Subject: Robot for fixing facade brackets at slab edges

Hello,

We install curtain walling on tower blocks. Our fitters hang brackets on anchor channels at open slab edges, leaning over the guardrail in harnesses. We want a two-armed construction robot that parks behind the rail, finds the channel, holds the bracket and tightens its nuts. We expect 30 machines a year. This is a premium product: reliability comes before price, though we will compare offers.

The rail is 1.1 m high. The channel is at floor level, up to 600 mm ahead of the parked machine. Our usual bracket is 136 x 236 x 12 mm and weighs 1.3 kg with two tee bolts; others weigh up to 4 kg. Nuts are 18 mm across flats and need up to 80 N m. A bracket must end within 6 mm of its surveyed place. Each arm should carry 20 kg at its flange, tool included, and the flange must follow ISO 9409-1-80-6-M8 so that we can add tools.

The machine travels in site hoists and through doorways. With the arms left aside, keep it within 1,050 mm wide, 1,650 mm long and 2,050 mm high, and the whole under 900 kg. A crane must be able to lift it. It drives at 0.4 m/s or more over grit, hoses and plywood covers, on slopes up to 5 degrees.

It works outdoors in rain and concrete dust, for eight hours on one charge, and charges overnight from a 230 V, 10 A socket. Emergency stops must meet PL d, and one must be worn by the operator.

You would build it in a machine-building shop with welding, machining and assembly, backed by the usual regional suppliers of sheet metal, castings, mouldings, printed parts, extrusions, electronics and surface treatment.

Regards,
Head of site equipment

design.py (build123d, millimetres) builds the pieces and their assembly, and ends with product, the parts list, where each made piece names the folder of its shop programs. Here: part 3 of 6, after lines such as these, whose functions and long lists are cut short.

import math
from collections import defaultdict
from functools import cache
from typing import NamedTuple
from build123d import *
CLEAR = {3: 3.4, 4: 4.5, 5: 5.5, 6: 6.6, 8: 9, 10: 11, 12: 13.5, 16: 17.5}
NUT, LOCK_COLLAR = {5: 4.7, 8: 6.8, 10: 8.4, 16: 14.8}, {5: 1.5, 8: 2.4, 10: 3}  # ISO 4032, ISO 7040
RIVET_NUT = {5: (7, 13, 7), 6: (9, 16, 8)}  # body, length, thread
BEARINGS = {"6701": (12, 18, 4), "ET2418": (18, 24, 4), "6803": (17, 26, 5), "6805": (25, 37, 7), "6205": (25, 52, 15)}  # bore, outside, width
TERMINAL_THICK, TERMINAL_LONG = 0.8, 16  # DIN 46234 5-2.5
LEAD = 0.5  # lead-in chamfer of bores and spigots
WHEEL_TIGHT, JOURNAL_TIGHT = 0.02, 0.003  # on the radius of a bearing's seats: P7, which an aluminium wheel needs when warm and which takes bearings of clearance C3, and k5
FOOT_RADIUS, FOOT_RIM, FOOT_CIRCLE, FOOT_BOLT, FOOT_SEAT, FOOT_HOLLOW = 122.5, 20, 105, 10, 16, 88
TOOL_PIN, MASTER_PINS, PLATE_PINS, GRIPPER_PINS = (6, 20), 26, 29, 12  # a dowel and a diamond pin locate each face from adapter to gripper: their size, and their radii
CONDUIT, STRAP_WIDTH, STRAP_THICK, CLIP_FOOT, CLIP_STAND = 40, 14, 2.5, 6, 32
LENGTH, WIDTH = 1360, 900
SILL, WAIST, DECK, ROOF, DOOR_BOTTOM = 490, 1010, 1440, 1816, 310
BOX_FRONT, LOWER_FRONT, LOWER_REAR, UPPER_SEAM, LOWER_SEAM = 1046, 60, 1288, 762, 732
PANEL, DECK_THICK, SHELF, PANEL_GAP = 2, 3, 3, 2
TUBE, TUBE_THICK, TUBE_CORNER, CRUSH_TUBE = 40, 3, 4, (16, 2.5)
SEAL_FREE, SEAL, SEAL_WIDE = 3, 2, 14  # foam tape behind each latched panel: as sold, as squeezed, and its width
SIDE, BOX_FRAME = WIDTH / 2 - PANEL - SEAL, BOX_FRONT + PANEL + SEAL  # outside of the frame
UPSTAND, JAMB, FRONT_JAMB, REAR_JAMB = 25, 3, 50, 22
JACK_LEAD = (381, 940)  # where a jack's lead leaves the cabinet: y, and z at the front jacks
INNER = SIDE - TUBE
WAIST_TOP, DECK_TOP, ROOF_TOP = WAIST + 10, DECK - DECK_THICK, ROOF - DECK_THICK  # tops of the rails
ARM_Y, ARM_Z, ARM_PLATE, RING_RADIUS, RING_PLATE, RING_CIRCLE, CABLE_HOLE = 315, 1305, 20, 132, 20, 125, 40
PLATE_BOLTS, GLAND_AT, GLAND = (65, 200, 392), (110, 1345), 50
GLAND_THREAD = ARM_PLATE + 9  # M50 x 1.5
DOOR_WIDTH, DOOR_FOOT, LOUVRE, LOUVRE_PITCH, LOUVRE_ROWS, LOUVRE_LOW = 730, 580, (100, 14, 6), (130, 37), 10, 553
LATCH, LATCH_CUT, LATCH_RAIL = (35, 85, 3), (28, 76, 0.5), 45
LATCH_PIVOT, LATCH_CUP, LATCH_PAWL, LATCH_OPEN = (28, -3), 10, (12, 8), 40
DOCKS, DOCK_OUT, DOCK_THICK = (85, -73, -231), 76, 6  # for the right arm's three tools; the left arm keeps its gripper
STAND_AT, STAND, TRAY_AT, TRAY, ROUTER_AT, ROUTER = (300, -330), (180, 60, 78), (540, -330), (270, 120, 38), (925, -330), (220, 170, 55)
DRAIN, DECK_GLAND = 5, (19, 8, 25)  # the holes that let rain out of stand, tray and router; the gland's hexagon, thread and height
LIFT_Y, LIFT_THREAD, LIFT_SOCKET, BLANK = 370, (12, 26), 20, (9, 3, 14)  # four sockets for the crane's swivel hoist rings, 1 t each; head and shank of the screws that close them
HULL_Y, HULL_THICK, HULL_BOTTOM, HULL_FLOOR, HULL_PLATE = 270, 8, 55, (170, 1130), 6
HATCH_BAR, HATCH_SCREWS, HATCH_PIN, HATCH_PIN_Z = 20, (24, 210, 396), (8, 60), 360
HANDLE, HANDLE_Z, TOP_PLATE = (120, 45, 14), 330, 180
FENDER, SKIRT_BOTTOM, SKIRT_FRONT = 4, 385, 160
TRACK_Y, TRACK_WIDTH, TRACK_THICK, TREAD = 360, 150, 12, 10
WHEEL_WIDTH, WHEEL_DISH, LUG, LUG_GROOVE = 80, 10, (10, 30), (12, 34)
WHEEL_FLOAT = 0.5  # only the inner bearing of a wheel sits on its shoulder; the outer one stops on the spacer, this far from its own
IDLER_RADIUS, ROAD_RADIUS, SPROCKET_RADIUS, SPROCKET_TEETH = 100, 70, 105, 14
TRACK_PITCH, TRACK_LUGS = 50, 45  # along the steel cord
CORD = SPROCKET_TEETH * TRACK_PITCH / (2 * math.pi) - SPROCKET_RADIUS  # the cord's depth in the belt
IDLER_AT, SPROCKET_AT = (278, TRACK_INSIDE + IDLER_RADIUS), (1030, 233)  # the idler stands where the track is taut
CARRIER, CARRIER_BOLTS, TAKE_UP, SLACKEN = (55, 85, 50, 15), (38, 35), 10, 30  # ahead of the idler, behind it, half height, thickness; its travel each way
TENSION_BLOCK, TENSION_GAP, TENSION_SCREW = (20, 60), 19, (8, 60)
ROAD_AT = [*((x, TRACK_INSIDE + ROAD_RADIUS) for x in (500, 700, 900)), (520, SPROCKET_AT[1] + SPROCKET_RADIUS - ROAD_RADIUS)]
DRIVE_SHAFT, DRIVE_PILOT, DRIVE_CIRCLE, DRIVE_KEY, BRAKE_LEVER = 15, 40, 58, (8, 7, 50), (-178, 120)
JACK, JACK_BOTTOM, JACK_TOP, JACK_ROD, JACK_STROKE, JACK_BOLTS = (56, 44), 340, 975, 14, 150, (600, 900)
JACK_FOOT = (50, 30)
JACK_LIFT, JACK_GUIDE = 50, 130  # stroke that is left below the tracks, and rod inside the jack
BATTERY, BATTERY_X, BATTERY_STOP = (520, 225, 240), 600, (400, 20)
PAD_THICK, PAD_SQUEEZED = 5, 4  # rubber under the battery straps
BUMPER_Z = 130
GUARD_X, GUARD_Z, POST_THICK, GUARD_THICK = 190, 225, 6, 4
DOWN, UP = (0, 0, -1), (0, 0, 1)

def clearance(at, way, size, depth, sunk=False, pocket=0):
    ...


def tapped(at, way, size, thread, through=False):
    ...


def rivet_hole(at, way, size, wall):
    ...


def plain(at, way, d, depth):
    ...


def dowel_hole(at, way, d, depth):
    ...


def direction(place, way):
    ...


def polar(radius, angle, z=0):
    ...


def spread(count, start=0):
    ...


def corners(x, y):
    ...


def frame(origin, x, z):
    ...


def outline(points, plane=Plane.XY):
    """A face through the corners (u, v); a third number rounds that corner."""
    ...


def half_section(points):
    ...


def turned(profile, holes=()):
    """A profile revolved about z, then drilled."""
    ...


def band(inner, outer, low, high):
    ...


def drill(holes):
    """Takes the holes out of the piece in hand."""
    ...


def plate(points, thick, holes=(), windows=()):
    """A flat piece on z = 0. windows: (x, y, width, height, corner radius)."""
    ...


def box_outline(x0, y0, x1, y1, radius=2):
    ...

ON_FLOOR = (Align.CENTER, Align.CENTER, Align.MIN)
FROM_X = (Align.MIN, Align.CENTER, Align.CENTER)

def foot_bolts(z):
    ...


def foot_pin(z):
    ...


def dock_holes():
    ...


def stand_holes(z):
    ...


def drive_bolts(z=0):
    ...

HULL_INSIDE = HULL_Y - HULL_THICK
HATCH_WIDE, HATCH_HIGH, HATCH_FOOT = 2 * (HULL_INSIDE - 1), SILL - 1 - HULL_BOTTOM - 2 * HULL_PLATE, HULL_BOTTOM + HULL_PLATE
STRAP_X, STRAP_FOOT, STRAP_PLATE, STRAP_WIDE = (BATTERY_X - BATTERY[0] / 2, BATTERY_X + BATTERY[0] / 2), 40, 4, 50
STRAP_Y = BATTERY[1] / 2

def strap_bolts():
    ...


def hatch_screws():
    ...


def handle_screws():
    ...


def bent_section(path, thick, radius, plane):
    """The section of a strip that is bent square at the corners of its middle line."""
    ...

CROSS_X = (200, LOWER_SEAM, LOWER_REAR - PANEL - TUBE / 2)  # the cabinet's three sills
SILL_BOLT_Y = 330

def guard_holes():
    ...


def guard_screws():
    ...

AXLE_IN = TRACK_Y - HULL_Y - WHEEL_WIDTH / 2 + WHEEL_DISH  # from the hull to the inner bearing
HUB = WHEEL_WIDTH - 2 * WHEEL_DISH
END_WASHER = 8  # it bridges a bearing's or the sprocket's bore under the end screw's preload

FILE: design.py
def axle_profile(foot=0):
    """foot: how far from the hull it begins."""
    r = BEARINGS["6205"][0] / 2
    return [(0, foot), (24, foot, 1), (24, AXLE_IN - 20, 1), (16, AXLE_IN - 12), (16, AXLE_IN), (r, AXLE_IN), (r, AXLE_IN + HUB - 1, 1), (0, AXLE_IN + HUB - 1)]


def axle_holes(foot=0):
    return [tapped((0, 0, foot), UP, 16, 28), tapped((0, 0, AXLE_IN + HUB - 1), DOWN, 12, 24)]


def make_axle(foot=0):
    return turned(axle_profile(foot), axle_holes(foot))


def wheel_profile(radius):
    _, outside, width = BEARINGS["6205"]
    shoulder = HUB / 2 - width - WHEEL_FLOAT / 2
    half = [(outside / 2 - 3, shoulder), (outside / 2 - WHEEL_TIGHT, shoulder), (outside / 2 - WHEEL_TIGHT, HUB / 2, LEAD), (radius - 16, HUB / 2), (radius - 10, WHEEL_WIDTH / 2), (radius, WHEEL_WIDTH / 2, 3)]
    return [(p[0], -p[1], *p[2:]) for p in half] + half[::-1]


@cache
def make_wheel(radius):
    deep, wide = LUG_GROOVE
    with BuildPart() as wheel:
        revolve(half_section(wheel_profile(radius)), Axis.Z)
        revolve(half_section(band(radius - deep, radius + 1, -wide / 2, wide / 2)), Axis.Z, mode=Mode.SUBTRACT)
    return wheel.part


def bearing_spacer_profile():
    half = HUB / 2 - BEARINGS["6205"][2]
    return [(12.7, -half, 0.3), (16, -half, 0.3), (16, half, 0.3), (12.7, half, 0.3)]


def make_bearing_spacer():
    return turned(bearing_spacer_profile())


def sprocket_profile():
    half = [(DRIVE_SHAFT, HUB / 2, 1), (SPROCKET_RADIUS - 30, HUB / 2), (SPROCKET_RADIUS - 22, WHEEL_WIDTH / 2), (SPROCKET_RADIUS, WHEEL_WIDTH / 2, 2)]
    return [(p[0], -p[1], *p[2:]) for p in half] + half[::-1]


def sprocket_gaps():
    """Round gaps that take the track's drive lugs."""
    return [polar(SPROCKET_RADIUS - 2, a)[:2] for a in spread(SPROCKET_TEETH)], 12


KEYWAY_TOP = DRIVE_SHAFT + 3.3  # DIN 6885


def make_sprocket():
    centres, radius = sprocket_gaps()
    with BuildPart() as sprocket:
        revolve(half_section(sprocket_profile()), Axis.Z)
        with Locations(*centres):
            Cylinder(radius, WHEEL_WIDTH, mode=Mode.SUBTRACT)
        Box(KEYWAY_TOP, DRIVE_KEY[0], WHEEL_WIDTH, align=FROM_X, mode=Mode.SUBTRACT)
    return sprocket.part


def gearmotor_threads():
    return [tapped(p, DOWN, 10, 20) for p in drive_bolts(-HULL_THICK)]


def make_gearmotor():
    """z runs outward from the hull's outside. The lever, which is reached by the rear hatch, opens the brake so that a dead robot can be towed."""
    z, high = BRAKE_LEVER
    with BuildPart() as motor:
        revolve(half_section([(0, -190), (58, -190, 6), (58, -90), (72, -86), (72, -HULL_THICK, 1), (DRIVE_PILOT, -HULL_THICK), (DRIVE_PILOT, 30, 1), (20.1, 30), (20.1, -40), (0, -40)]), Axis.Z)
        with Locations(frame((0, 0, z), (1, 0, 0), (0, 1, 0))):
            add(Solid.revolve(half_section([(0, 50), (4, 50), (4, high - 25), (8, high - 22), (8, high, 2), (0, high)]), 360, Axis.Z))
        drill(gearmotor_threads())
    return motor.part


def gearmotor_shaft_threads():
    return [tapped((0, 0, AXLE_IN + HUB - 1), DOWN, 12, 24)]


def make_gearmotor_shaft():
    with BuildPart() as shaft:
        revolve(half_section([(0, -39.9), (20, -39.9), (20, AXLE_IN), (DRIVE_SHAFT - 0.01, AXLE_IN), (DRIVE_SHAFT - 0.01, AXLE_IN + HUB - 1, 1), (0, AXLE_IN + HUB - 1)]), Axis.Z)
        with Locations((DRIVE_SHAFT - 4, 0, AXLE_IN + HUB / 2)):
            Box(DRIVE_KEY[1], DRIVE_KEY[0], DRIVE_KEY[2], align=FROM_X, mode=Mode.SUBTRACT)
        drill(gearmotor_shaft_threads())
    return shaft.part


def make_drive_key():
    with BuildPart() as key:
        Box(DRIVE_KEY[1], DRIVE_KEY[0] - 0.02, DRIVE_KEY[2], align=FROM_X)
    return key.part


def track_path(extra):
    """The line round the wheels, so far outside their rims."""
    wheels = [(IDLER_AT, IDLER_RADIUS), (ROAD_AT[2], ROAD_RADIUS), (SPROCKET_AT, SPROCKET_RADIUS), (ROAD_AT[3], ROAD_RADIUS)]
    normals = []
    for (a, ra), (b, rb) in zip(wheels, wheels[1:] + wheels[:1]):
        normals.append(math.degrees(math.atan2(b[1] - a[1], b[0] - a[0]) - math.acos((ra - rb) / math.dist(a, b))))
    on = lambda k, angle: Vector(wheels[k % 4][0]) + Vector(polar(wheels[k % 4][1] + extra, angle))
    edges = []
    for k, angle in enumerate(normals):
        turn = (angle - normals[k - 1]) % 360
        edges += [Edge.make_three_point_arc(on(k, angle - turn), on(k, angle - turn / 2), on(k, angle)), Edge.make_line(on(k, angle), on(k + 1, angle))]
    return Wire(edges)


@cache
def make_track():
    """The lugs are pitched along the cord, and one lies in the sprocket's rearmost gap."""
    inside, cord, outside = track_path(0), track_path(CORD), track_path(TRACK_THICK)
    first = cord.param_at_point((SPROCKET_AT[0] + SPROCKET_RADIUS + CORD, SPROCKET_AT[1], 0))
    pitches = [Plane(cord @ t, x_dir=cord % t, z_dir=UP) for t in ((first + k / TRACK_LUGS) % 1 for k in range(TRACK_LUGS))]
    with BuildPart() as track:
        with BuildSketch():
            add(Face(outside))
            root, tip = CORD - TRACK_THICK + 3, CORD - TRACK_THICK - TREAD
            add([outline([(-14, root), (14, root), (9, tip), (-9, tip)], plane) for plane in pitches])
            add(Face(inside), mode=Mode.SUBTRACT)
        extrude(amount=TRACK_WIDTH / 2, both=True)
        with Locations(*[plane.from_local_coords((0, CORD)) for plane in pitches]):
            Cylinder(*LUG)
        for side in (1, -1):  # guide ribs beside the wheels
            extrude(Pos(0, 0, side * (WHEEL_WIDTH / 2 + 1)) * Face(track_path(1), [track_path(-5)]), amount=14, dir=(0, 0, side))
    return track.part


def jack_threads():
    return [tapped((JACK[0] / 2, 0, z), (-1, 0, 0), 10, 18) for z in JACK_BOLTS]


@cache
def make_jack():
    with BuildPart() as jack:
        with Locations((0, 0, JACK_BOTTOM)):
            Box(*JACK, JACK_TOP - JACK_BOTTOM, align=ON_FLOOR)
        fillet(jack.edges().filter_by(Axis.Z), 6)
        with Locations((0, 0, JACK_BOTTOM)):
            Box(JACK[0], JACK[1] + 12, SILL - 10 - JACK_BOTTOM, align=ON_FLOOR)
        drill([plain((0, 0, JACK_BOTTOM), UP, 2 * JACK_ROD + 0.1, JACK_GUIDE + JACK_STROKE - JACK_LIFT + 5), *jack_threads()])
    return jack.part


def jack_rod_threads():
    return [tapped((0, 0, JACK_FOOT[1] - 8), UP, 10, 22)]


@cache
def make_jack_rod():
    return turned([(0, JACK_FOOT[1] - 8), (JACK_ROD, JACK_FOOT[1] - 8, 1), (JACK_ROD, JACK_BOTTOM + JACK_GUIDE), (0, JACK_BOTTOM + JACK_GUIDE)], jack_rod_threads())


def jack_foot_profile():
    radius, high = JACK_FOOT
    return [(9, 0, LEAD), (radius, 0, 1), (radius, 8), (24, high - 8), (22, high), (JACK_ROD + 0.1, high, LEAD), (JACK_ROD + 0.1, high - 8), (5.5, high - 8), (5.5, 12), (9, 12)]


@cache
def make_jack_foot():
    return turned(jack_foot_profile())


# ================================================================ cabinet frame
def square_tube(length, holes=(), solid=False):
    """Along z from 0."""
    with BuildPart() as tube:
        with BuildSketch():
            if solid:
                Rectangle(TUBE, TUBE)
            else:
                RectangleRounded(TUBE, TUBE, TUBE_CORNER)
                RectangleRounded(TUBE - 2 * TUBE_THICK, TUBE - 2 * TUBE_THICK, TUBE_CORNER - TUBE_THICK, mode=Mode.SUBTRACT)
        extrude(amount=length)
        drill(holes)
    return tube.part


def wall_nut(z, size=5):
    return rivet_hole((0, TUBE / 2, z), (0, -1, 0), size, TUBE_THICK)


def back_nut(z):
    return rivet_hole((0, -TUBE / 2, z), (0, 1, 0), 5, TUBE_THICK)


def cross_bolt(z):
    return plain((0, TUBE / 2, z), (0, -1, 0), CRUSH_TUBE[0] + 0.2, TUBE)


def make_crush_tube():
    """Welded through a frame tube, so that a bolt clamps solid steel."""
    return turned(band(CRUSH_TUBE[0] / 2 - CRUSH_TUBE[1], CRUSH_TUBE[0] / 2, -TUBE, 0))


def socket_hole(z):
    return plain((0, TUBE / 2, z), (0, -1, 0), LIFT_SOCKET + 0.2, TUBE)


def lifting_socket_holes():
    return [tapped((0, 0, 0), DOWN, *LIFT_THREAD)]


def make_lifting_socket():
    """Welded through both walls of its rail; its thread is blind, so that no rain gets in."""
    return turned([(0, -TUBE), (LIFT_SOCKET / 2, -TUBE), (LIFT_SOCKET / 2, 0), (0, 0)], lifting_socket_holes())


CROSS, HALF = 2 * INNER, TUBE / 2
SHEET_SCREWS = (-230, 0, 230)  # along a cross rail
APRON_SCREWS, APRON_Y = (1045, 1135), (0, INNER + HALF)
FRONT, REAR = ARM_PLATE, LENGTH - PANEL
BUTTON_AT, INLET_AT, EARTH_AT, ISOLATOR_AT, RADIO_AT = (-250, 1560), (-330, 1200), (-270, 1200), (60, 1200), (250, 1600)  # on the rear panel
SIDE_BUTTON_AT, FAN_AT, FAN = (280, 1300), (200, 780), (150, 125, 12, 65)  # on the far side and the lower rear panel
REAR_SCREWS, BOX_SCREWS = (1070, 1240, 1370), (1520, 1730)  # heights
PRISM_BRACKET, PRISM_SCREWS, PRISM_OUT = (80, 120, 92, 4), (-45, 45), 44  # depth, width, drop from the roof's rail, thickness
ARM_BARS = (DECK_TOP - HALF, 2 * ARM_Z - DECK_TOP + HALF)

# Length and holes of each kind of rail and post; a rail's +y is up, a post's is forward
FRAME = {
    "Sill rail": (LOWER_REAR - PANEL - LOWER_FRONT, []),
    "Long rail": (REAR - FRONT, []),
    "Roof rail": (REAR - BOX_FRAME, []),
    "Keeper rail": (REAR - UPPER_SEAM - TUBE - HALF, []),
    "Cross sill": (CROSS, [*(cross_bolt(INNER + y) for y in (-SILL_BOLT_Y, SILL_BOLT_Y)), *(wall_nut(INNER + y) for y in SHEET_SCREWS)]),
    "Cross rail": (CROSS, [wall_nut(INNER + y) for y in SHEET_SCREWS]),
    "Dock rail": (CROSS, [*(wall_nut(INNER + y + h.at[1], 6) for y in DOCKS for h in dock_holes()), *(socket_hole(INNER + y) for y in (-LIFT_Y, LIFT_Y))]),
    "Rear cross rail": (CROSS, [wall_nut(INNER + EARTH_AT[0])]),
    "Prism rail": (CROSS, [*(wall_nut(INNER + y) for y in SHEET_SCREWS), *(rivet_hole((-HALF, 0, INNER + y), (1, 0, 0), 6, TUBE_THICK) for y in PRISM_SCREWS)]),
    "Door rail": (DOOR_WIDTH, []),
    "Door post": (WAIST_TOP - SILL - 3 * TUBE, []),
    "Door stay": (CROSS_X[0] - HALF - FRONT - TUBE, []),
    "Jack post": (WAIST_TOP - SILL - 2 * TUBE, [cross_bolt(z - SILL - TUBE) for z in JACK_BOLTS]),
    "Lower post": (WAIST_TOP - SILL - 2 * TUBE, []),
    "Apron post": (DECK_TOP - TUBE - WAIST_TOP, [wall_nut(z - WAIST_TOP) for z in APRON_SCREWS]),
    "Upper post": (DECK_TOP - TUBE - WAIST_TOP, []),
    "Rear post": (DECK_TOP - TUBE - WAIST_TOP, [back_nut(z - WAIST_TOP) for z in REAR_SCREWS]),
    "Box post": (ROOF_TOP - TUBE - DECK_TOP, [back_nut(z - DECK_TOP) for z in BOX_SCREWS]),
    "Box front post": (ROOF_TOP - TUBE - DECK_TOP, [wall_nut(DECK + 40 - DECK_TOP)]),
}


@cache
def make_frame_tube(kind):
    return square_tube(*FRAME[kind])


# Strips that close the frame beside the door, beside the lower rear panel, and under the rear overhang: width, length, thickness, and the grommets of the jacks' leads along them
STRIPS = {"Front jamb": (FRONT_JAMB, WAIST_TOP - TUBE - SILL, JAMB, [JACK_LEAD[1] - (SILL + WAIST_TOP - TUBE) / 2]), "Rear jamb": (REAR_JAMB, WAIST_TOP - SILL - 2 * TUBE, 2 * JAMB, []),
          "Overhang strip": (REAR - TUBE - LOWER_REAR + PANEL, CROSS, JAMB, [JACK_LEAD[0], -JACK_LEAD[0]])}


def make_strip(name):
    wide, long, thick, leads = STRIPS[name]
    return plate(corners(wide / 2, long / 2), thick, [plain((0, y, thick), DOWN, DECK_WAY[2], thick) for y in leads])


def arm_bar_holes():
    return [*(tapped((HALF, 0, INNER + side * y), (-1, 0, 0), 8, 18) for y in PLATE_BOLTS for side in (1, -1)), *(tapped((0, HALF, INNER + y), (0, -1, 0), *LIFT_THREAD) for y in (-LIFT_Y, LIFT_Y))]


def deck_bar_holes():
    return [tapped((0, HALF, INNER + y), (0, -1, 0), 5, 15) for y in (-300, 0, 300)]


def make_arm_bar():
    return square_tube(CROSS, [*arm_bar_holes(), *deck_bar_holes()], solid=True)


def ring_screws(z):
    return [polar(RING_CIRCLE, a, z) for a in spread(12, 15)]


def arm_plate_holes():
    """x is the robot's y, y its height above the arms; the front face is on top."""
    holes = [clearance((side * y, z - ARM_Z, ARM_PLATE), DOWN, 8, ARM_PLATE, pocket=9) for y in PLATE_BOLTS for side in (1, -1) for z in ARM_BARS]
    return holes + [tapped((side * ARM_Y + x, y, ARM_PLATE), DOWN, 6, ARM_PLATE, through=True) for side in (1, -1) for x, y, _ in ring_screws(0)]


def arm_plate_ways():
    return [*((side * ARM_Y, 0, CABLE_HOLE) for side in (1, -1)), *((side * GLAND_AT[0], GLAND_AT[1] - ARM_Z, GLAND + 0.5) for side in (1, -1))]


def make_arm_plate():
    return plate(box_outline(-SIDE, ARM_Z - DECK_TOP, SIDE, DECK_TOP - ARM_Z, 3), ARM_PLATE, [*arm_plate_holes(), *(plain((x, y, ARM_PLATE), DOWN, d, ARM_PLATE) for x, y, d in arm_plate_ways())])


def adapter_ring_profile():
    return [(60, 0, 1), (RING_RADIUS, 0, LEAD), (RING_RADIUS, RING_PLATE, LEAD), (60, RING_PLATE, 1)]


def adapter_ring_holes():
    return [*(clearance(p, DOWN, 6, RING_PLATE, pocket=7) for p in ring_screws(RING_PLATE)), *(tapped(p, DOWN, FOOT_BOLT, RING_PLATE, through=True) for p in foot_bolts(RING_PLATE)), dowel_hole(foot_pin(RING_PLATE), DOWN, 8, 12)]


def make_adapter_ring():
    return turned(adapter_ring_profile(), adapter_ring_holes())


def make_conduit_gland():
    return turned([(CONDUIT / 2 + 0.5, -GLAND_THREAD), (GLAND / 2, -GLAND_THREAD, LEAD), (GLAND / 2, 0), (GLAND / 2 + 4, 0), (GLAND / 2 + 4, 8), (GLAND / 2 + 1, 10), (GLAND / 2 + 1, 22, 1), (CONDUIT / 2 + 0.5, 22)])


def make_grommet():
    """It grips the lead of a jack."""
    r = DECK_WAY[2] / 2
    return turned([(2.5, -2, LEAD), (r + 3, -2, 1), (r + 3, 0), (r, 0), (r, DECK_THICK), (r + 3, DECK_THICK), (r + 3, DECK_THICK + 2, 1), (2.5, DECK_THICK + 2, LEAD)])


def make_deck_gland():
    """Its cap nut squeezes a seal round the router's cable."""
    (flats, thread, high), r = DECK_GLAND, DECK_WAY[2] / 2
    with BuildPart() as gland:
        revolve(half_section([(3, -thread), (r, -thread, LEAD), (r, 0), (r - 0.4, 0), (r - 0.4, 5.5), (flats / 2 - 0.2, 5.5), (flats / 2 - 0.2, high - 5), (r - 1, high), (3, high)]), Axis.Z)
        for low, thick in ((0, 3.5), (7, 12)):
            with BuildSketch(Plane.XY.offset(low)):
                RegularPolygon(flats / 2, 6, major_radius=False)
                Circle(3, mode=Mode.SUBTRACT)
            extrude(amount=thick)
    return gland.part


# ================================================================ panels (x and y: along and up, as seen from outside)
def hung(x, rail):
    """A latch whose pawl reaches up behind a rail with its underside at that height."""
    return x, rail - LATCH_RAIL, 0


def standing(x, rail):
    return x, rail + LATCH_RAIL, 180


GAP = PANEL_GAP / 2
UNDER_DECK, UNDER_WAIST, UNDER_ROOF, ON_SILL = DECK_TOP - TUBE, WAIST_TOP - TUBE, ROOF_TOP - TUBE, SILL + TUBE


def four_latches(xs, low, high):
    return [*(standing(x, low) for x in xs), *(hung(x, high) for x in xs)]

# Outline, latches, round holes (x, y, d)
PANELS = {
    "Upper front side panel": (box_outline(0, WAIST + GAP, UPPER_SEAM - GAP, DECK_TOP), four_latches((134, 692), WAIST_TOP, UNDER_DECK), [*((58, z, 4) for z in (1076, 1200, 1327, 1367, 1406)), *((x, 1425, 4) for x in (235, 350))]),
    "Upper rear side panel": ([(UPPER_SEAM + GAP, WAIST + 4, 2), (LENGTH, WAIST + 4, 2), (LENGTH, ROOF_TOP, 2), (BOX_FRONT, ROOF_TOP, 2), (BOX_FRONT, DECK_TOP, 1), (UPPER_SEAM + GAP, DECK_TOP, 2)],
                              [hung(830, UNDER_DECK), standing(830, WAIST_TOP + TUBE), standing(1272, WAIST_TOP + TUBE), hung(1140, UNDER_ROOF), hung(1282, UNDER_ROOF)], []),
    "Lower front side panel": (box_outline(LOWER_FRONT, SILL, LOWER_SEAM - GAP, WAIST - GAP), four_latches((140, 668), ON_SILL, UNDER_WAIST), []),
    "Lower rear side panel": (box_outline(LOWER_SEAM + GAP, SILL, LOWER_REAR - PANEL, WAIST - GAP), four_latches((800, 1174), ON_SILL, UNDER_WAIST), []),
    "Front door": ([(-DOOR_FOOT / 2, DOOR_BOTTOM), (DOOR_FOOT / 2, DOOR_BOTTOM), (DOOR_FOOT / 2, SILL), (DOOR_WIDTH / 2, SILL), (DOOR_WIDTH / 2, WAIST - GAP), (-DOOR_WIDTH / 2, WAIST - GAP), (-DOOR_WIDTH / 2, SILL), (-DOOR_FOOT / 2, SILL)],
                   four_latches((-268, 268), ON_SILL, UNDER_WAIST - TUBE), []),
    "Apron": (box_outline(-SIDE, WAIST + GAP, SIDE, ARM_BARS[1] - HALF), [], [(side * APRON_Y[1], z, CLEAR[5]) for side in (1, -1) for z in APRON_SCREWS]),
    "Box front panel": (box_outline(-SIDE, DECK + SEAL, SIDE, ROOF_TOP), [hung(x, UNDER_ROOF) for x in (-350, 350)],
                        [*((x, z, 5) for x in (-400, -300, -150, 0, 150, 300, 400) for z in (1530, 1590, 1650)), *((side * (INNER + HALF), DECK + 40, CLEAR[5]) for side in (1, -1))]),
    "Upper rear panel": (box_outline(-SIDE, WAIST - 10, SIDE, ROOF_TOP), [],
                         [(*BUTTON_AT, 22.3), *((*at, 32.3) for at in (INLET_AT, ISOLATOR_AT, RADIO_AT)), (*EARTH_AT, 5), *((y, ROOF_TOP - HALF, CLEAR[6]) for y in PRISM_SCREWS),
                          *((side * (INNER + HALF), z, CLEAR[5]) for side in (1, -1) for z in REAR_SCREWS + BOX_SCREWS)]),
    "Lower rear panel": (box_outline(8 - INNER, SILL, INNER - 8, WAIST - GAP), four_latches((-300, 300), ON_SILL, UNDER_WAIST), []),
}
PANELS["Stop button side panel"] = (*PANELS["Upper front side panel"][:2], [*PANELS["Upper front side panel"][2], (*SIDE_BUTTON_AT, 22.3)])


def tape(x0, y0, x1, y1, first=SEAL_WIDE):
    """The outer and inner corners of a frame of tape; first: the width of its first upright."""
    box = lambda a, b, c, d: [(a, b), (c, b), (c, d), (a, d)]
    return box(x0, y0, x1, y1), box(x0 + first, y0 + SEAL_WIDE, x1 - SEAL_WIDE, y1 - SEAL_WIDE)


def stepped_tape(inset):
    x0, x1, x2, z0, z1, z2 = UPPER_SEAM + 2 + inset, BOX_FRAME + 4 + inset, REAR - 4 - inset, WAIST_TOP + 4 + inset, DECK_TOP - 4 - inset, ROOF_TOP - 4 - inset
    return [(x0, z0), (x2, z0), (x2, z2), (x1, z2), (x1, z1), (x0, z1)]


# Where each panel bears on the frame. The wide upright of the first and the full sheet of the last also close the small holes in their panels
SEALS = {
    "Upper front side": tape(FRONT + 4, WAIST + GAP, UPPER_SEAM - 2, DECK_TOP - 4, TUBE),
    "Upper rear side": (stepped_tape(0), stepped_tape(SEAL_WIDE)),
    "Lower front side": tape(LOWER_FRONT + 4, SILL + 4, LOWER_SEAM - 2, WAIST - 2),
    "Lower rear side": tape(LOWER_SEAM + 2, SILL + 4, LOWER_REAR - PANEL - 4, WAIST - 2),
    "Front door": tape(5 - DOOR_WIDTH / 2, SILL + 4, DOOR_WIDTH / 2 - 5, UNDER_WAIST - 4),
    "Lower rear": tape(8 - INNER, SILL + 4, INNER - 8, WAIST - 2),
    "Box front": (tape(4 - SIDE, DECK + 4, SIDE - 4, ROOF_TOP - 4)[0], None),
}


def make_seal(name):
    outer, inner = SEALS[name]
    with BuildPart() as seal:
        with BuildSketch():
            add(outline(outer))
            if inner:
                add(outline(inner), mode=Mode.SUBTRACT)
            else:
                _, latches, holes = PANELS[name + " panel"]
                with Locations(*[latch[:2] for latch in latches]):
                    Rectangle(*LATCH[:2], mode=Mode.SUBTRACT)
                with Locations(*[hole[:2] for hole in holes if hole[2] == CLEAR[5]]):
                    Circle(CLEAR[5] / 2, mode=Mode.SUBTRACT)
        extrude(amount=SEAL_FREE)
    return seal.part


def make_deck_seal():
    """The box front panel stands on it."""
    return plate(corners(5, SIDE), SEAL_FREE)


def make_door_filter():
    """A mat behind the louvres."""
    return plate(box_outline(-LOUVRE_PITCH[0], LOUVRE_LOW - 17, LOUVRE_PITCH[0], LOUVRE_LOW + LOUVRE_ROWS * LOUVRE_PITCH[1] - 5), 10)


def make_filter_fan():
    """It snaps into its square hole, and blows filtered air in, which leaves by the door's louvres."""
    face, cut, proud, deep = FAN
    with BuildPart() as fan:
        Box(face, face, proud, align=ON_FLOOR)
        fillet(fan.edges().filter_by(Axis.Z), 6)
        Box(cut - 0.4, cut - 0.4, deep, align=(Align.CENTER, Align.CENTER, Align.MAX))
        with Locations(*[(0, 14 * k, proud) for k in range(-4, 5)]):  # the slats over the filter
            Box(cut - 10, 7, 2 * (proud - 3), mode=Mode.SUBTRACT)
        add(barbs(cut / 2 - 0.2, 40))
    return fan.part


def barbs(half, long):
    """Two catches behind a panel whose outer face is z = 0."""
    return [Solid.extrude(outline([(side * (half - 1), -PANEL), (side * (half + 0.7), -PANEL), (side * (half - 1), -PANEL - 7)], Plane.XZ.offset(long / 2)), (0, long, 0)) for side in (1, -1)]


def louvres():
    return [(side * LOUVRE_PITCH[0] / 2, LOUVRE_LOW + k * LOUVRE_PITCH[1]) for side in (1, -1) for k in range(LOUVRE_ROWS)]


def louvre_hood(low):
    """A louvre's hood, open downward, standing on the plane z = low."""
    long, wide, high = LOUVRE
    mouth = outline([(-long / 2, low), (long / 2, low), (long / 2 - high, low + high), (high - long / 2, low + high)], Plane.XZ.offset(wide / 2))
    slope = outline([(-wide / 2, low), (wide / 2, low), (-wide / 2, low + high)], Plane.YZ.offset(-long / 2))
    return Solid.extrude(mouth, (0, wide, 0)) & Solid.extrude(slope, (long, 0, 0))


@cache
def make_panel(name):
    points, latches, holes = PANELS[name]
    with BuildPart() as panel:
        add(plate(points, PANEL, [plain((x, y, PANEL), DOWN, d, PANEL) for x, y, d in holes], [(x, y, *LATCH_CUT) for x, y, _ in latches] + [(*FAN_AT, FAN[1], FAN[1], 0.5)] * (name == "Lower rear panel")))
        if name == "Front door":
            add([Pos(*p) * louvre_hood(PANEL) for p in louvres()])
            add([Pos(*p) * louvre_hood(0) for p in louvres()], mode=Mode.SUBTRACT)
    return panel.part


@cache
def make_latch():
    """The housing of a lever latch: its bezel lies on z = 0, and it snaps into the panel. The lever's pawl meets the end of its slot when open."""
    (wide, long, proud), (y, z), turn = LATCH, LATCH_PIVOT, math.radians(LATCH_OPEN)
    half, edge = LATCH_CUT[0] / 2 - 0.2, LATCH_CUT[1] / 2 - 0.2
    stop = y - (LATCH_PAWL[1] / 2 + (LATCH_CUP + z) * math.sin(turn)) / math.cos(turn)
    with BuildPart() as latch:
        with BuildSketch():
            RectangleRounded(wide, long, 7)
        extrude(amount=proud)
        extrude(outline([(-edge, 0), (edge, 0), (edge, -LATCH_CUP), (2 - edge, -LATCH_CUP), (-edge, -PANEL)], Plane.YZ), amount=half, both=True)
        add(barbs(half, 30))
        extrude(outline([(-34, proud), (-34, 1), (-20, 1), (-20, -2), (y - 8, -2), (y - 8, z - 5), (y + 6, z - 5), (y + 6, proud)], Plane.YZ), amount=10, both=True, mode=Mode.SUBTRACT)
        extrude(outline([(stop, 0), (stop, -LATCH_CUP), (y + 6, -LATCH_CUP), (y + 6, 0)], Plane.YZ), amount=LATCH_PAWL[0] / 2 + 0.2, both=True, mode=Mode.SUBTRACT)
        add(Solid.make_cylinder(2.05, 25, Plane((-12.5, y, z), z_dir=(1, 0, 0))), mode=Mode.SUBTRACT)
    return latch.part


@cache
def make_latch_lever():
    """Lifted from outside, it swings its pawl away from the back of the rail."""
    (y, z), (wide, thick), back = LATCH_PIVOT, LATCH_PAWL, -PANEL - SEAL - TUBE
    with BuildPart() as lever:
        extrude(outline([(-19, 1.8), (-19, -1), (y, -1), (y, 1.8)], Plane.YZ), amount=9.8, both=True)
        add([Solid.make_cylinder(radius, 2 * half, Plane((-half, y, z), z_dir=(1, 0, 0))) for radius, half in ((4.8, 9.8), (2, 12.4))])
        extrude(outline([(y - thick / 2, z), (y - thick / 2, back - 10), (LATCH_RAIL + 16, back - 10), (LATCH_RAIL + 16, back - 4), (y + thick / 2, back - 4), (y + thick / 2, z)], Plane.YZ), amount=wide / 2, both=True)
        with Locations((0, LATCH_RAIL + 10, back - 4)):  # the pad of its adjusting screw
            Cylinder(4, 4, align=ON_FLOOR)
    return lever.part


def make_isolator():
    with BuildPart() as isolator:
        revolve(half_section([(0, -55), (16, -55), (16, 0), (34, 0), (34, 14, 3), (0, 14)]), Axis.Z)
        with Locations((0, 0, 14)):
            Box(14, 56, 20, align=ON_FLOOR)
    return isolator.part


def make_radio_stop():
    """The receiver, with a pocket in which its transmitter is kept and charged."""
    with BuildPart() as receiver:
        Box(90, 130, 70, align=ON_FLOOR)
        fillet(receiver.edges().filter_by(Axis.Z), 8)
        Cylinder(16, 20, align=(Align.CENTER, Align.CENTER, Align.MAX))
        with Locations((0, 45, 46)):
            Box(65, 180, 37, mode=Mode.SUBTRACT)
    return receiver.part


def make_radio_transmitter():
    with BuildPart() as transmitter:
        with Locations((0, 25, 46)):
            Box(64, 140, 36)
        fillet(transmitter.edges().filter_by(Axis.Y), 8)
        add(Solid.revolve(half_section([(0, 0), (9, 0), (9, 10), (18, 10), (18, 20, 4), (0, 20)]), 360, Axis.Z).moved(frame((0, 95, 46), (1, 0, 0), (0, 1, 0))))
    return transmitter.part


def prism_bracket_path():
    deep, _, drop, thick = PRISM_BRACKET
    return [(thick / 2, drop - 5), (thick / 2, -thick / 2), (deep, -thick / 2)]


def make_prism_bracket():
    """Screwed to the frame's rear top rail. The prism stands upright on it, in view of the total station, which stands behind the robot."""
    _, wide, drop, thick = PRISM_BRACKET
    with BuildPart() as bracket:
        extrude(bent_section(prism_bracket_path(), thick, thick, Plane.XZ), amount=wide / 2, both=True)
        drill([clearance((PRISM_OUT, 0, 0), DOWN, 16, thick), *(clearance((thick, y, drop - HALF), (-1, 0, 0), 6, thick) for y in PRISM_SCREWS)])
    return bracket.part


def make_stop_button():
    return turned([(0, -45), (11, -45), (11, 0), (15, 0), (15, 8), (9, 10), (9, 18), (20, 18), (20, 26, 4), (0, 28)])


def make_mains_inlet():
    return turned([(0, -40), (16, -40), (16, 0), (22, 0), (22, 10, 2), (0, 10)])


def make_prism():
    return turned([(0, -22), (8, -22), (8, 0), (14, 0), (14, 20), (30, 24), (30, 30), (24, 32), (24, 70), (30, 72), (30, 78), (0, 78)])


# ================================================================ decks and what stands on them
FLOOR_Z, SHELF_Z = ON_SILL + SHELF, WAIST_TOP + SHELF
WAIST_CROSS = (FRONT + HALF, LOWER_SEAM, CROSS_X[2], REAR - HALF)
DECK_CROSS = (600, BOX_FRONT - HALF - PANEL)
BOX_CROSS = (BOX_FRAME + HALF, REAR - HALF)
FOOT_EAR, FOOT_THICK = 20, 3

# Bought units: size, and the middle of each copy
FLOOR_UNITS = {"Control box": ((460, 254, 430), [(464, -180), (464, 180)]), "Compressor": ((300, 170, 230), [(1020, -290)]), "Air tank": ((360, 180, 200), [(1020, -70)])}
SHELF_UNITS = {"Valve manifold": ((120, 280, 70), [(560, 0)]), "Computer": ((280, 220, 90), [(960, 250)]), "Charger": ((280, 160, 90), [(960, -290)]), "Converter": ((160, 100, 50), [(540, 290)]),
               "Safety relay": ((100, 45, 110), [(960, -155)]), "Contactor box": ((200, 190, 110), [(960, 0)]), "Track driver": ((200, 140, 45), [(540, -290)]),
               "Fuse box": ((140, 120, 70), [(310, 290)])}
TRUNK, RISER = 775, 150  # where the cables climb
TRIM_WALL, TRIM_LIP = 1.5, 3
FLOOR_WAY, SHELF_WAYS, DECK_WAY = (TRUNK, 0, 38, 300, 10), [(TRUNK, 0, 38, 600, 10), (RISER, 0, 30, 700, 10)], (TRUNK, ROUTER_AT[1], 16)


def unit_screws(size):
    return [(side * (size[0] + FOOT_EAR) / 2, side * (size[1] / 2 - 14)) for side in (1, -1)] + [(side * (size[0] + FOOT_EAR) / 2, -side * (size[1] / 2 - 14)) for side in (1, -1) if size[1] > 200]


@cache
def make_unit(name):
    size = {**FLOOR_UNITS, **SHELF_UNITS}[name][0]
    long, wide, high = size
    with BuildPart() as unit:
        Box(long + 2 * FOOT_EAR, wide, FOOT_THICK, align=ON_FLOOR)
        if name == "Air tank":
            Box(long - 100, wide / 2, high / 2, align=ON_FLOOR)
            extrude(Plane.YZ * Face(Wire.make_circle(wide / 2, Plane((0, high - wide / 2, 0)))), amount=long / 2, both=True)
            fillet(unit.edges().filter_by(GeomType.CIRCLE).filter_by(lambda e: abs(e.center().X) > long / 2 - 1), 40)
        else:
            with BuildSketch():
                RectangleRounded(long, wide, 6)
            extrude(amount=high)
            with Locations(*[(k * long / 10, 0, high) for k in range(-3, 4)]):  # cooling slots
                Box(long / 25, 0.6 * wide, 6, mode=Mode.SUBTRACT)
        drill([clearance((x, y, FOOT_THICK), DOWN, 5, FOOT_THICK) for x, y in unit_screws(size)])
    return unit.part


def unit_nuts(units):
    return [rivet_hole((x + u, y + v, SHELF), DOWN, 5, SHELF) for size, places in units.values() for x, y in places for u, v in unit_screws(size)]


def sheet_screws(xs):
    return [(x, y) for x in xs for y in SHEET_SCREWS]


def screw_holes(places, thick, size=5):
    return [clearance((x, y, thick), DOWN, size, thick) for x, y in places]


def floor_holes():
    return [*screw_holes(sheet_screws(CROSS_X), SHELF), *(plain((x, y, SHELF), DOWN, 26, SHELF) for x in CROSS_X for y in (-SILL_BOLT_Y, SILL_BOLT_Y)), *unit_nuts(FLOOR_UNITS)]


def make_cabinet_floor():
    return plate(box_outline(CROSS_X[0] - HALF, 25 - INNER, LOWER_REAR - PANEL - 2, INNER - 25), SHELF, floor_holes(), [FLOOR_WAY, *((CROSS_X[2] - HALF - 22, y, 44, 34, 3) for y in (-300, 300))])


def shelf_holes():
    return [*screw_holes(sheet_screws(WAIST_CROSS[:3]), SHELF), *unit_nuts(SHELF_UNITS)]


def make_shelf():
    return plate(box_outline(FRONT + 2, 25 - INNER, REAR - TUBE - 30, INNER - 25), SHELF, shelf_holes(), SHELF_WAYS)


def make_edge_trim(way):
    """A rubber channel round a cable way."""
    _, _, wide, long, radius = way
    with BuildPart() as trim:
        with BuildSketch(Plane.XY.offset(-TRIM_WALL)):
            RectangleRounded(wide + 2 * TRIM_LIP, long + 2 * TRIM_LIP, radius + TRIM_LIP)
            RectangleRounded(wide - 2 * TRIM_WALL, long - 2 * TRIM_WALL, radius - TRIM_WALL, mode=Mode.SUBTRACT)
        extrude(amount=SHELF + 2 * TRIM_WALL)
        with BuildSketch():
            Rectangle(2 * wide, 2 * long)
            RectangleRounded(wide, long, radius, mode=Mode.SUBTRACT)
        extrude(amount=SHELF, mode=Mode.SUBTRACT)
    return trim.part


def deck_screws():
    return [*sheet_screws(DECK_CROSS), *((FRONT + HALF, h.at[2] - INNER) for h in deck_bar_holes())]


def deck_nuts(at, dy=0):
    return [rivet_hole((at[0] + x, at[1] + dy, DECK_THICK), DOWN, 5, DECK_THICK) for x, _, _ in stand_holes(0)]


def deck_fittings():
    return [*deck_nuts(STAND_AT), *deck_nuts(TRAY_AT), *deck_nuts(ROUTER_AT, 25)]


def lifting_places(x):
    return [(x, y) for y in (-LIFT_Y, LIFT_Y)]


def deck_holes():
    return [*screw_holes(deck_screws(), DECK_THICK), *screw_holes(lifting_places(FRONT + HALF), DECK_THICK, LIFT_THREAD[0]), *deck_fittings()]


def deck_outline(end):
    """The flat of the deck, with the tongue that is bent up between the box's posts reaching to this x."""
    bend, ear, tongue = BOX_FRAME - DECK_THICK, BOX_FRAME - 0.5, INNER - 1 - DECK_THICK
    half = [(0, WIDTH / 2, 2), (BOX_FRONT - 1, WIDTH / 2), (BOX_FRONT - 1, SIDE), (ear, SIDE), (ear, INNER - 1), (bend - 1, INNER - 1), (bend - 1, tongue), (end, tongue)]
    return [(p[0], -p[1], *p[2:]) for p in half] + half[::-1]


def flat_deck(end):
    return plate(deck_outline(end), DECK_THICK, [*deck_holes(), plain((*DECK_WAY[:2], DECK_THICK), DOWN, DECK_WAY[2], DECK_THICK)])


def make_deck():
    """Its rear edge stands up behind the box front panel, so that rain can only run off the front and the sides."""
    middle = BOX_FRAME + DECK_THICK / 2
    with BuildPart() as deck:
        add(flat_deck(BOX_FRAME - DECK_THICK))
        extrude(bent_section([(middle - 10, DECK_THICK / 2), (middle, DECK_THICK / 2), (middle, DECK_THICK + UPSTAND)], DECK_THICK, DECK_THICK, Plane.XZ), amount=INNER - 1 - DECK_THICK, both=True)
    return deck.part


def roof_outline():
    return box_outline(BOX_FRONT, -WIDTH / 2, LENGTH, WIDTH / 2)


def make_roof():
    docks = [(BOX_CROSS[0], y + h.at[1]) for y in DOCKS for h in dock_holes()]
    return plate(roof_outline(), DECK_THICK, [*screw_holes(sheet_screws(BOX_CROSS[1:]), DECK_THICK), *screw_holes(docks, DECK_THICK, 6),
                                              *screw_holes(lifting_places(BOX_CROSS[0]), DECK_THICK, LIFT_THREAD[0])])


# ================================================================ where each copy lies, how it is held, and when it goes in
places, bodies = defaultdict(list), defaultdict(list, chassis=[])
joins, joints, couples, drives, tools, cables, modules, flanges = [], [], [], [], [], [], {}, {}
WORLD, FLIP = Location(), Rot(180, 0, 0)
SIDES = {"left": -1, "right": 1}


def put(piece, place, body="chassis"):
    places[piece].append(place)
    bodies[body].append(f"{piece}-{len(places[piece])}")
    return bodies[body][-1]


def rounded(vector):
    return [round(v, 6) for v in vector]


def step(copies, place=WORLD, way=UP, travel=100, **more):
    return {"put": [copies] if isinstance(copies, str) else list(copies), "from": rounded(direction(place, way)), "travel": travel, **more}


def group(name, steps, place=WORLD, way=UP, travel=100):
    return [{"group": name, "steps": steps}, step("@" + name, place, way, travel)]


def fasten(kind, size, length, place, points, way=DOWN, body="chassis", room=12, lock=", thread lock"):
    """Screws with their heads at the points and their shanks along way. Those without a lock nut go in with thread lock, or have a nylon patch where it would crack a plastic."""
    back = tuple(-v for v in way)
    return step([put(f"{kind} screw M{size}x{length}{lock}", place * Location(Plane(p, z_dir=back)), body) for p in points], place, back, length + room)


def seats(holes):
    """Where the heads bear in these holes."""
    return [tuple(Vector(h.at) + Vector(h.way) * (h.pocket[1] if h.pocket else 0)) for h in holes]


def nuts(size, place, points):
    return step([put(f"{'Lock nut' if size in LOCK_COLLAR else 'Nut'} M{size}", place * Pos(*p) * FLIP) for p in points], place, DOWN, 25)


def inserts(host, place, holes, nut="Rivet nut"):
    """The rivet nuts, crush tubes and lifting sockets of a tube's or a sheet's holes, which all point one way."""
    kinds = {**{body: (f"{nut} M{size}", "crimp") for size, (body, _, _) in RIVET_NUT.items()}, cross_bolt(0).d: ("Crush tube", "weld"), socket_hole(0).d: ("Lifting socket", "weld")}
    back, copies = tuple(-v for v in holes[0].way), []
    for h in holes:
        copies.append(put(kinds[h.d][0], place * Location(Plane(h.at, z_dir=back))))
        joins.append([copies[-1], host, kinds[h.d][1]])
    return step(copies, place, back, TUBE + 2)


def pin_face(host, place, points, body="chassis"):
    """A dowel and a diamond pin, pressed by half their length into a face that looks along the place's z."""
    along = Vector(points[1]) - Vector(points[0])
    pins = [put(piece, place * frame(p, along, UP) * Pos(0, 0, -TOOL_PIN[1] / 2), body) for piece, p in zip(("Dowel 6x20", "Diamond pin 6x20"), points)]
    joins.extend([pin, host, "press"] for pin in pins)
    return step(pins, place, travel=TOOL_PIN[1])


def joint(name, kind, on, moves, place, axis=UP, **more):
    joints.append({"name": name, "type": kind, "on": on, "moves": moves, "at": rounded(place.position), "axis": rounded(direction(place, axis)), **more})


def ball_bearing(number, place, outer_body, inner_body):
    return [put(f"Bearing {number} outer ring", place, outer_body), put(f"Bearing {number} inner ring", place, inner_body)]


# ---------------------------------------------------------------- undercarriage
def upright(y):
    """For a plate that lies along the robot and reaches from y toward the viewer."""
    return frame((0, y, 0), (1, 0, 0), (0, -1, 0))


def outward(side, x, y, z):
    return frame((x, side * y, z), (-side, 0, 0), (0, side, 0))


def beside_hull(side, x):
    """For a piece of the carrier's thickness on the hull's outside, at the idler's height."""
    return upright(side * HULL_Y + (side > 0) * CARRIER[3]) * Pos(x, IDLER_AT[1])


def build_hull():
    floor = put("Hull floor", Pos(0, 0, HULL_BOTTOM))
    stops = [put("Battery stop", Pos(BATTERY_X, side * (BATTERY[1] + BATTERY_STOP[1] / 2 + 0.5), HULL_BOTTOM + HULL_PLATE)) for side in SIDES.values()]
    steps, inset = [step(floor), step(stops)], HULL_PLATE + HATCH_BAR / 2
    joins.extend([floor, stop, "weld"] for stop in stops)
    tops, pins = [put("Hull top", Pos(x, 0, SILL - HULL_PLATE)) for x in (FRONT + 10 + TOP_PLATE / 2, LOWER_REAR - PANEL - TOP_PLATE / 2)], []
    for name, side in SIDES.items():
        wall, fender = put("Hull side", upright(HULL_Y if side > 0 else -HULL_INSIDE)), put(f"Fender {name}", WORLD)
        bars = [put("Hatch bar", Pos(x, side * (HULL_INSIDE - HATCH_BAR / 2), HATCH_FOOT)) for x in (HULL_FLOOR[0] + inset, HULL_FLOOR[1] - inset)]
        block = put("Tension block", beside_hull(side, IDLER_AT[0] - CARRIER[0] - TENSION_GAP - TENSION_BLOCK[0] / 2))
        joins.extend([*([wall, other, "weld"] for other in (floor, *bars, fender, block, *tops)), *([floor, bar, "weld"] for bar in bars)])
        steps += [step(wall, way=(0, side, 0)), step(bars), step(fender), step(block, way=(0, side, 0))]
        for bar, x, way in zip(bars, HULL_FLOOR, (-1, 1)):
            at = frame((x - way * (HULL_PLATE + HATCH_BAR), side * (HULL_INSIDE - HATCH_BAR / 2), HATCH_FOOT + HATCH_PIN_Z), UP, (way, 0, 0))
            pins.append(step(put("Dowel 8x60", at), at))
            joins.append([pins[-1]["put"][0], bar, "press"])
    return [*steps, step(tops), *pins]


def build_hatches():
    front, rear = (frame((x - way * HULL_PLATE, 0, HATCH_FOOT), (0, way, 0), (way, 0, 0)) for x, way in zip(HULL_FLOOR, (-1, 1)))
    hatches, bumper = [put("Hull end", at) for at in (front, rear)], put("Bumper", frame((HULL_FLOOR[0] - HALF, -HATCH_WIDE / 2, BUMPER_Z), (-1, 0, 0), (0, 1, 0)))
    joins.append([bumper, hatches[0], "weld"])
    handle = lambda at: [step(put("Hatch handle", at * Pos(0, HANDLE_Z, HULL_PLATE)), at), fasten("Cap", 6, 16, at, handle_screws(), UP)]
    return [*group("front hatch", [step(hatches[0], front), step(bumper, front), *handle(front)], front, UP, 200), *group("rear hatch", [step(hatches[1], rear), *handle(rear)], rear, UP, 200),
            *(fasten("Cap", 8, 20, at * Pos(0, 0, HULL_PLATE), hatch_screws()) for at in (front, rear))]


def build_track(name, side):
    drive, body = outward(side, SPROCKET_AT[0], HULL_Y, SPROCKET_AT[1]), f"{name} sprocket"
    motor, shaft = put("Gearmotor", drive), put("Gearmotor shaft", drive, body)
    key, sprocket = put("Drive key", drive * Pos(DRIVE_SHAFT - 4, 0, AXLE_IN + HUB / 2), body), put("Sprocket", drive * Pos(0, 0, AXLE_IN + HUB / 2), body)
    track = put("Track", upright(side * TRACK_Y))
    end_screw = lambda place, on: [step(put("Wide washer M12", place * Pos(0, 0, AXLE_IN + HUB), on), place, travel=30), fasten("Cap", 12, 30, place, [(0, 0, AXLE_IN + HUB + END_WASHER)], body=on)]
    steps = [{"put": [motor, shaft], "path": [[0, -side * (AXLE_IN + HUB + 30), 0], [400, 0, 0]]}, fasten("Cap", 10, 25, drive, drive_bolts()), step(key, drive, (1, 0, 0), 30), step(sprocket, drive), *end_screw(drive, body)]
    joint(f"{name} track", "hinge", "chassis", body, drive, (0, 0, side))
    drives.append({"joint": f"{name} track", "by": [motor, shaft], "rated": 120, "peak": 300, "speed": 270, "brake": True})
    for k, (piece, (x, z)) in enumerate([("Idler", IDLER_AT), *(("Road wheel", at) for at in ROAD_AT)]):
        stub, body = outward(side, x, HULL_Y, z), f"{name} wheel {k + 1}"
        hub, width = stub * Pos(0, 0, AXLE_IN + HUB / 2), BEARINGS["6205"][2]
        axle, wheel, spacer = put("Axle" if k else "Idler axle", stub), put(piece, hub * Pos(0, 0, -WHEEL_FLOAT / 2), body), put("Bearing spacer", hub)
        inner, outer = (ball_bearing("6205", hub * Pos(0, 0, z), body, "chassis") for z in (-HUB / 2, HUB / 2 - width))
        joins.extend([[inner[0], wheel, "press"], [outer[0], wheel, "press"]])
        if k == 0:
            clamps, head = [(u, v, -HULL_THICK - 2) for u, v in corners(*CARRIER_BOLTS)], (x - CARRIER[0] - TENSION_GAP - TENSION_BLOCK[0], side * (HULL_Y + CARRIER[3] / 2), z)
            steps += [step(put("Idler carrier", beside_hull(side, x)), stub), step([put("Washer M10", stub * Pos(*p)) for p in clamps], stub, DOWN, 30), fasten("Cap", 10, 25, stub, clamps, UP),
                      fasten("Cap", *TENSION_SCREW, WORLD, [head], (1, 0, 0))]
        steps += [step(axle, stub), step(put("Washer M16", stub * Pos(0, 0, -HULL_THICK - 3)), stub, DOWN, 30), fasten("Cap", 16, 35 if k else 50, stub, [(0, 0, -HULL_THICK - 3)], UP),
                  *group(body, [step(wheel, hub), step(inner, hub, DOWN), step(spacer, hub), step(outer, hub)], hub), *end_screw(stub, "chassis")]
        joint(body, "hinge", "chassis", body, hub, (0, 0, side))
        couples.append({"follows": body, "drive": f"{name} track", "between": [wheel, sprocket], "belt": track})
    post, guard = put("Guard post", upright(side * SIDE + (side > 0) * POST_THICK)), put("Track guard", upright(side * (SIDE + POST_THICK) + (side > 0) * GUARD_THICK))
    inward = (0, -side, 0)
    steps.append({"put": [track], "in_place": "wound"})  # the endless track goes on while the idler is slid back, which slackens it by 57 mm
    return [*steps, step(post, way=(0, side, 0)), fasten("Cap", 8, 20, WORLD, [(x, side * (SIDE + POST_THICK), z) for x, z in guard_holes()], inward, lock=""),
            *(nuts(8, outward(side, x, SIDE - FENDER, z), [(0, 0)]) for x, z in guard_holes()), step(guard, way=(0, side, 0)), fasten("Cap", 6, 10, WORLD, [(x, side * (SIDE + POST_THICK + GUARD_THICK), z) for x, z in guard_screws()], inward)]


def build_batteries():
    """Each slides in from the front under its strap."""
    steps = []
    for name, side in SIDES.items():
        at = Pos(BATTERY_X, side * STRAP_Y, HATCH_FOOT)
        pack, pad, strap = put("Battery", at), put("Battery pad", at * Pos(0, 0, BATTERY[2] + PAD_SQUEEZED - PAD_THICK)), put("Battery strap", at)
        joins.append([pad, strap, "glue"])
        steps += group(f"{name} battery", [step(pack), step(pad), step(strap, travel=300)], WORLD, (-1, 0, 0), 900)
    return [*steps, fasten("Cap", 6, 10, Pos(0, 0, HATCH_FOOT + STRAP_PLATE), strap_bolts())]


# ---------------------------------------------------------------- cabinet
members, fitted = {}, []  # copy: the two far corners of its box; the steps that put inserts into them


def member(piece, start, along):
    length = CROSS if piece == "Arm bar" else FRAME[piece][0]
    place = frame(start, {0: (0, 1, 0), 1: (-1, 0, 0), 2: (0, 1, 0)}[along], [float(k == along) for k in range(3)])
    name, low, high = put(piece, place), [v - HALF for v in start], [v + HALF for v in start]
    low[along], high[along] = start[along], start[along] + length
    for other, (a, b) in members.items():
        shared = sorted(min(high[k], b[k]) - max(low[k], a[k]) for k in range(3))
        if abs(shared[0]) < 0.01 and shared[1] > HALF:
            joins.append([name, other, "weld"])  # MAG fillets
    members[name] = (low, high)
    if piece in FRAME and FRAME[piece][1]:
        fitted.extend(inserts(name, place, [h for h in FRAME[piece][1] if h.way == way]) for way in dict.fromkeys(h.way for h in FRAME[piece][1]))
    return name


grommets = []


def members_at(axis, level):
    """The rails and posts that have a face at this level."""
    return [name for name, ends in members.items() if any(abs(end[axis] - level) < 0.01 for end in ends)]


def member_round(point):
    return next(name for name, (low, high) in members.items() if all(a <= v <= b for a, v, b in zip(low, point, high)))


def strip(piece, place, *tubes):
    """tubes: a point in each of the two that it is welded to."""
    name = put(piece, place)
    joins.extend([name, member_round(point), "weld"] for point in tubes)
    grommets.extend(put("Grommet", place * Pos(0, y)) for y in STRIPS[piece][3])
    return name


FRAME_EARTH, PANEL_EARTH = frame((REAR - HALF, EARTH_AT[0], WAIST_TOP), (0, 1, 0), UP), frame((REAR, *EARTH_AT), DOWN, (-1, 0, 0))


def build_frame():
    ys = (-INNER - HALF, INNER + HALF)
    rails = lambda piece, x, top: [member(piece, (x, y, top - HALF), 0) for y in ys]
    crosses = lambda piece, xs, top: [member(piece, (x, -INNER, top - HALF), 1) for x in xs]
    posts = lambda piece, xs, low: [member(piece, (x, y, low), 2) for x in xs for y in ys]
    door_rail = lambda top: [member("Door rail", (FRONT + HALF, -DOOR_WIDTH / 2, top - HALF), 1)]
    layers = [rails("Sill rail", LOWER_FRONT, ON_SILL), crosses("Cross sill", CROSS_X, ON_SILL), [member("Door stay", (FRONT + TUBE, y, SILL + HALF), 0) for y in (-200, 200)], door_rail(ON_SILL),
              [member("Door post", (FRONT + HALF, side * (DOOR_WIDTH / 2 - HALF), ON_SILL), 2) for side in (1, -1)],
              posts("Jack post", (LOWER_FRONT + HALF, CROSS_X[2]), ON_SILL) + posts("Lower post", [LOWER_SEAM], ON_SILL), rails("Long rail", FRONT, WAIST_TOP),
              crosses("Cross rail", WAIST_CROSS[:3], WAIST_TOP) + crosses("Rear cross rail", WAIST_CROSS[3:], WAIST_TOP),
              posts("Apron post", [FRONT + HALF], WAIST_TOP) + posts("Upper post", [UPPER_SEAM], WAIST_TOP) + posts("Rear post", [REAR - HALF], WAIST_TOP),
              rails("Keeper rail", UPPER_SEAM + HALF, WAIST_TOP + TUBE),
              crosses("Arm bar", [FRONT + HALF], ARM_BARS[1] + HALF), rails("Long rail", FRONT, DECK_TOP), crosses("Arm bar", [FRONT + HALF], DECK_TOP) + crosses("Cross rail", DECK_CROSS, DECK_TOP),
              posts("Box front post", BOX_CROSS[:1], DECK_TOP) + posts("Box post", BOX_CROSS[1:], DECK_TOP), rails("Roof rail", BOX_FRAME, ROOF_TOP),
              crosses("Dock rail", BOX_CROSS[:1], ROOF_TOP) + crosses("Prism rail", BOX_CROSS[1:], ROOF_TOP)]
    steps = [*(step(layer) for layer in layers), step(door_rail(UNDER_WAIST), way=(-1, 0, 0)), *fitted]
    rear, middle = LOWER_REAR - PANEL, (SILL + UNDER_WAIST) / 2
    for side in (1, -1):
        front_jamb = strip("Front jamb", facing(1, LOWER_FRONT) * Pos(side * (INNER - FRONT_JAMB / 2), middle), (FRONT + HALF, side * (DOOR_WIDTH / 2 - HALF), middle), (LOWER_FRONT + HALF, side * (INNER + HALF), middle))
        rear_jamb = strip("Rear jamb", facing(-1, rear) * Pos(-side * (INNER - REAR_JAMB / 2), middle + HALF), (CROSS_X[2], 0, SILL + HALF), (CROSS_X[2], 0, WAIST_TOP - HALF))
        steps += [step(front_jamb, way=(1, 0, 0), travel=60), step(rear_jamb, way=(1, 0, 0))]
    steps.append(step(strip("Overhang strip", Pos((rear + REAR - TUBE) / 2, 0, WAIST_TOP - TUBE_CORNER - JAMB), (CROSS_X[2], 0, WAIST), (REAR - HALF, 0, WAIST)), way=DOWN))
    steps.append({"put": grommets, "in_place": "opened"})  # squeezed into their holes
    bolts = [(x, y) for x in CROSS_X for y in (-SILL_BOLT_Y, SILL_BOLT_Y)]
    return [*group("frame", steps), fasten("Cap", 10, 60, Pos(0, 0, ON_SILL), bolts, lock=""), nuts(10, Pos(0, 0, SILL - FENDER), bolts),
            step(put("Earth terminal", FRAME_EARTH)), fasten("Cap", 5, 12, FRAME_EARTH, [(0, 0, TERMINAL_THICK)])]
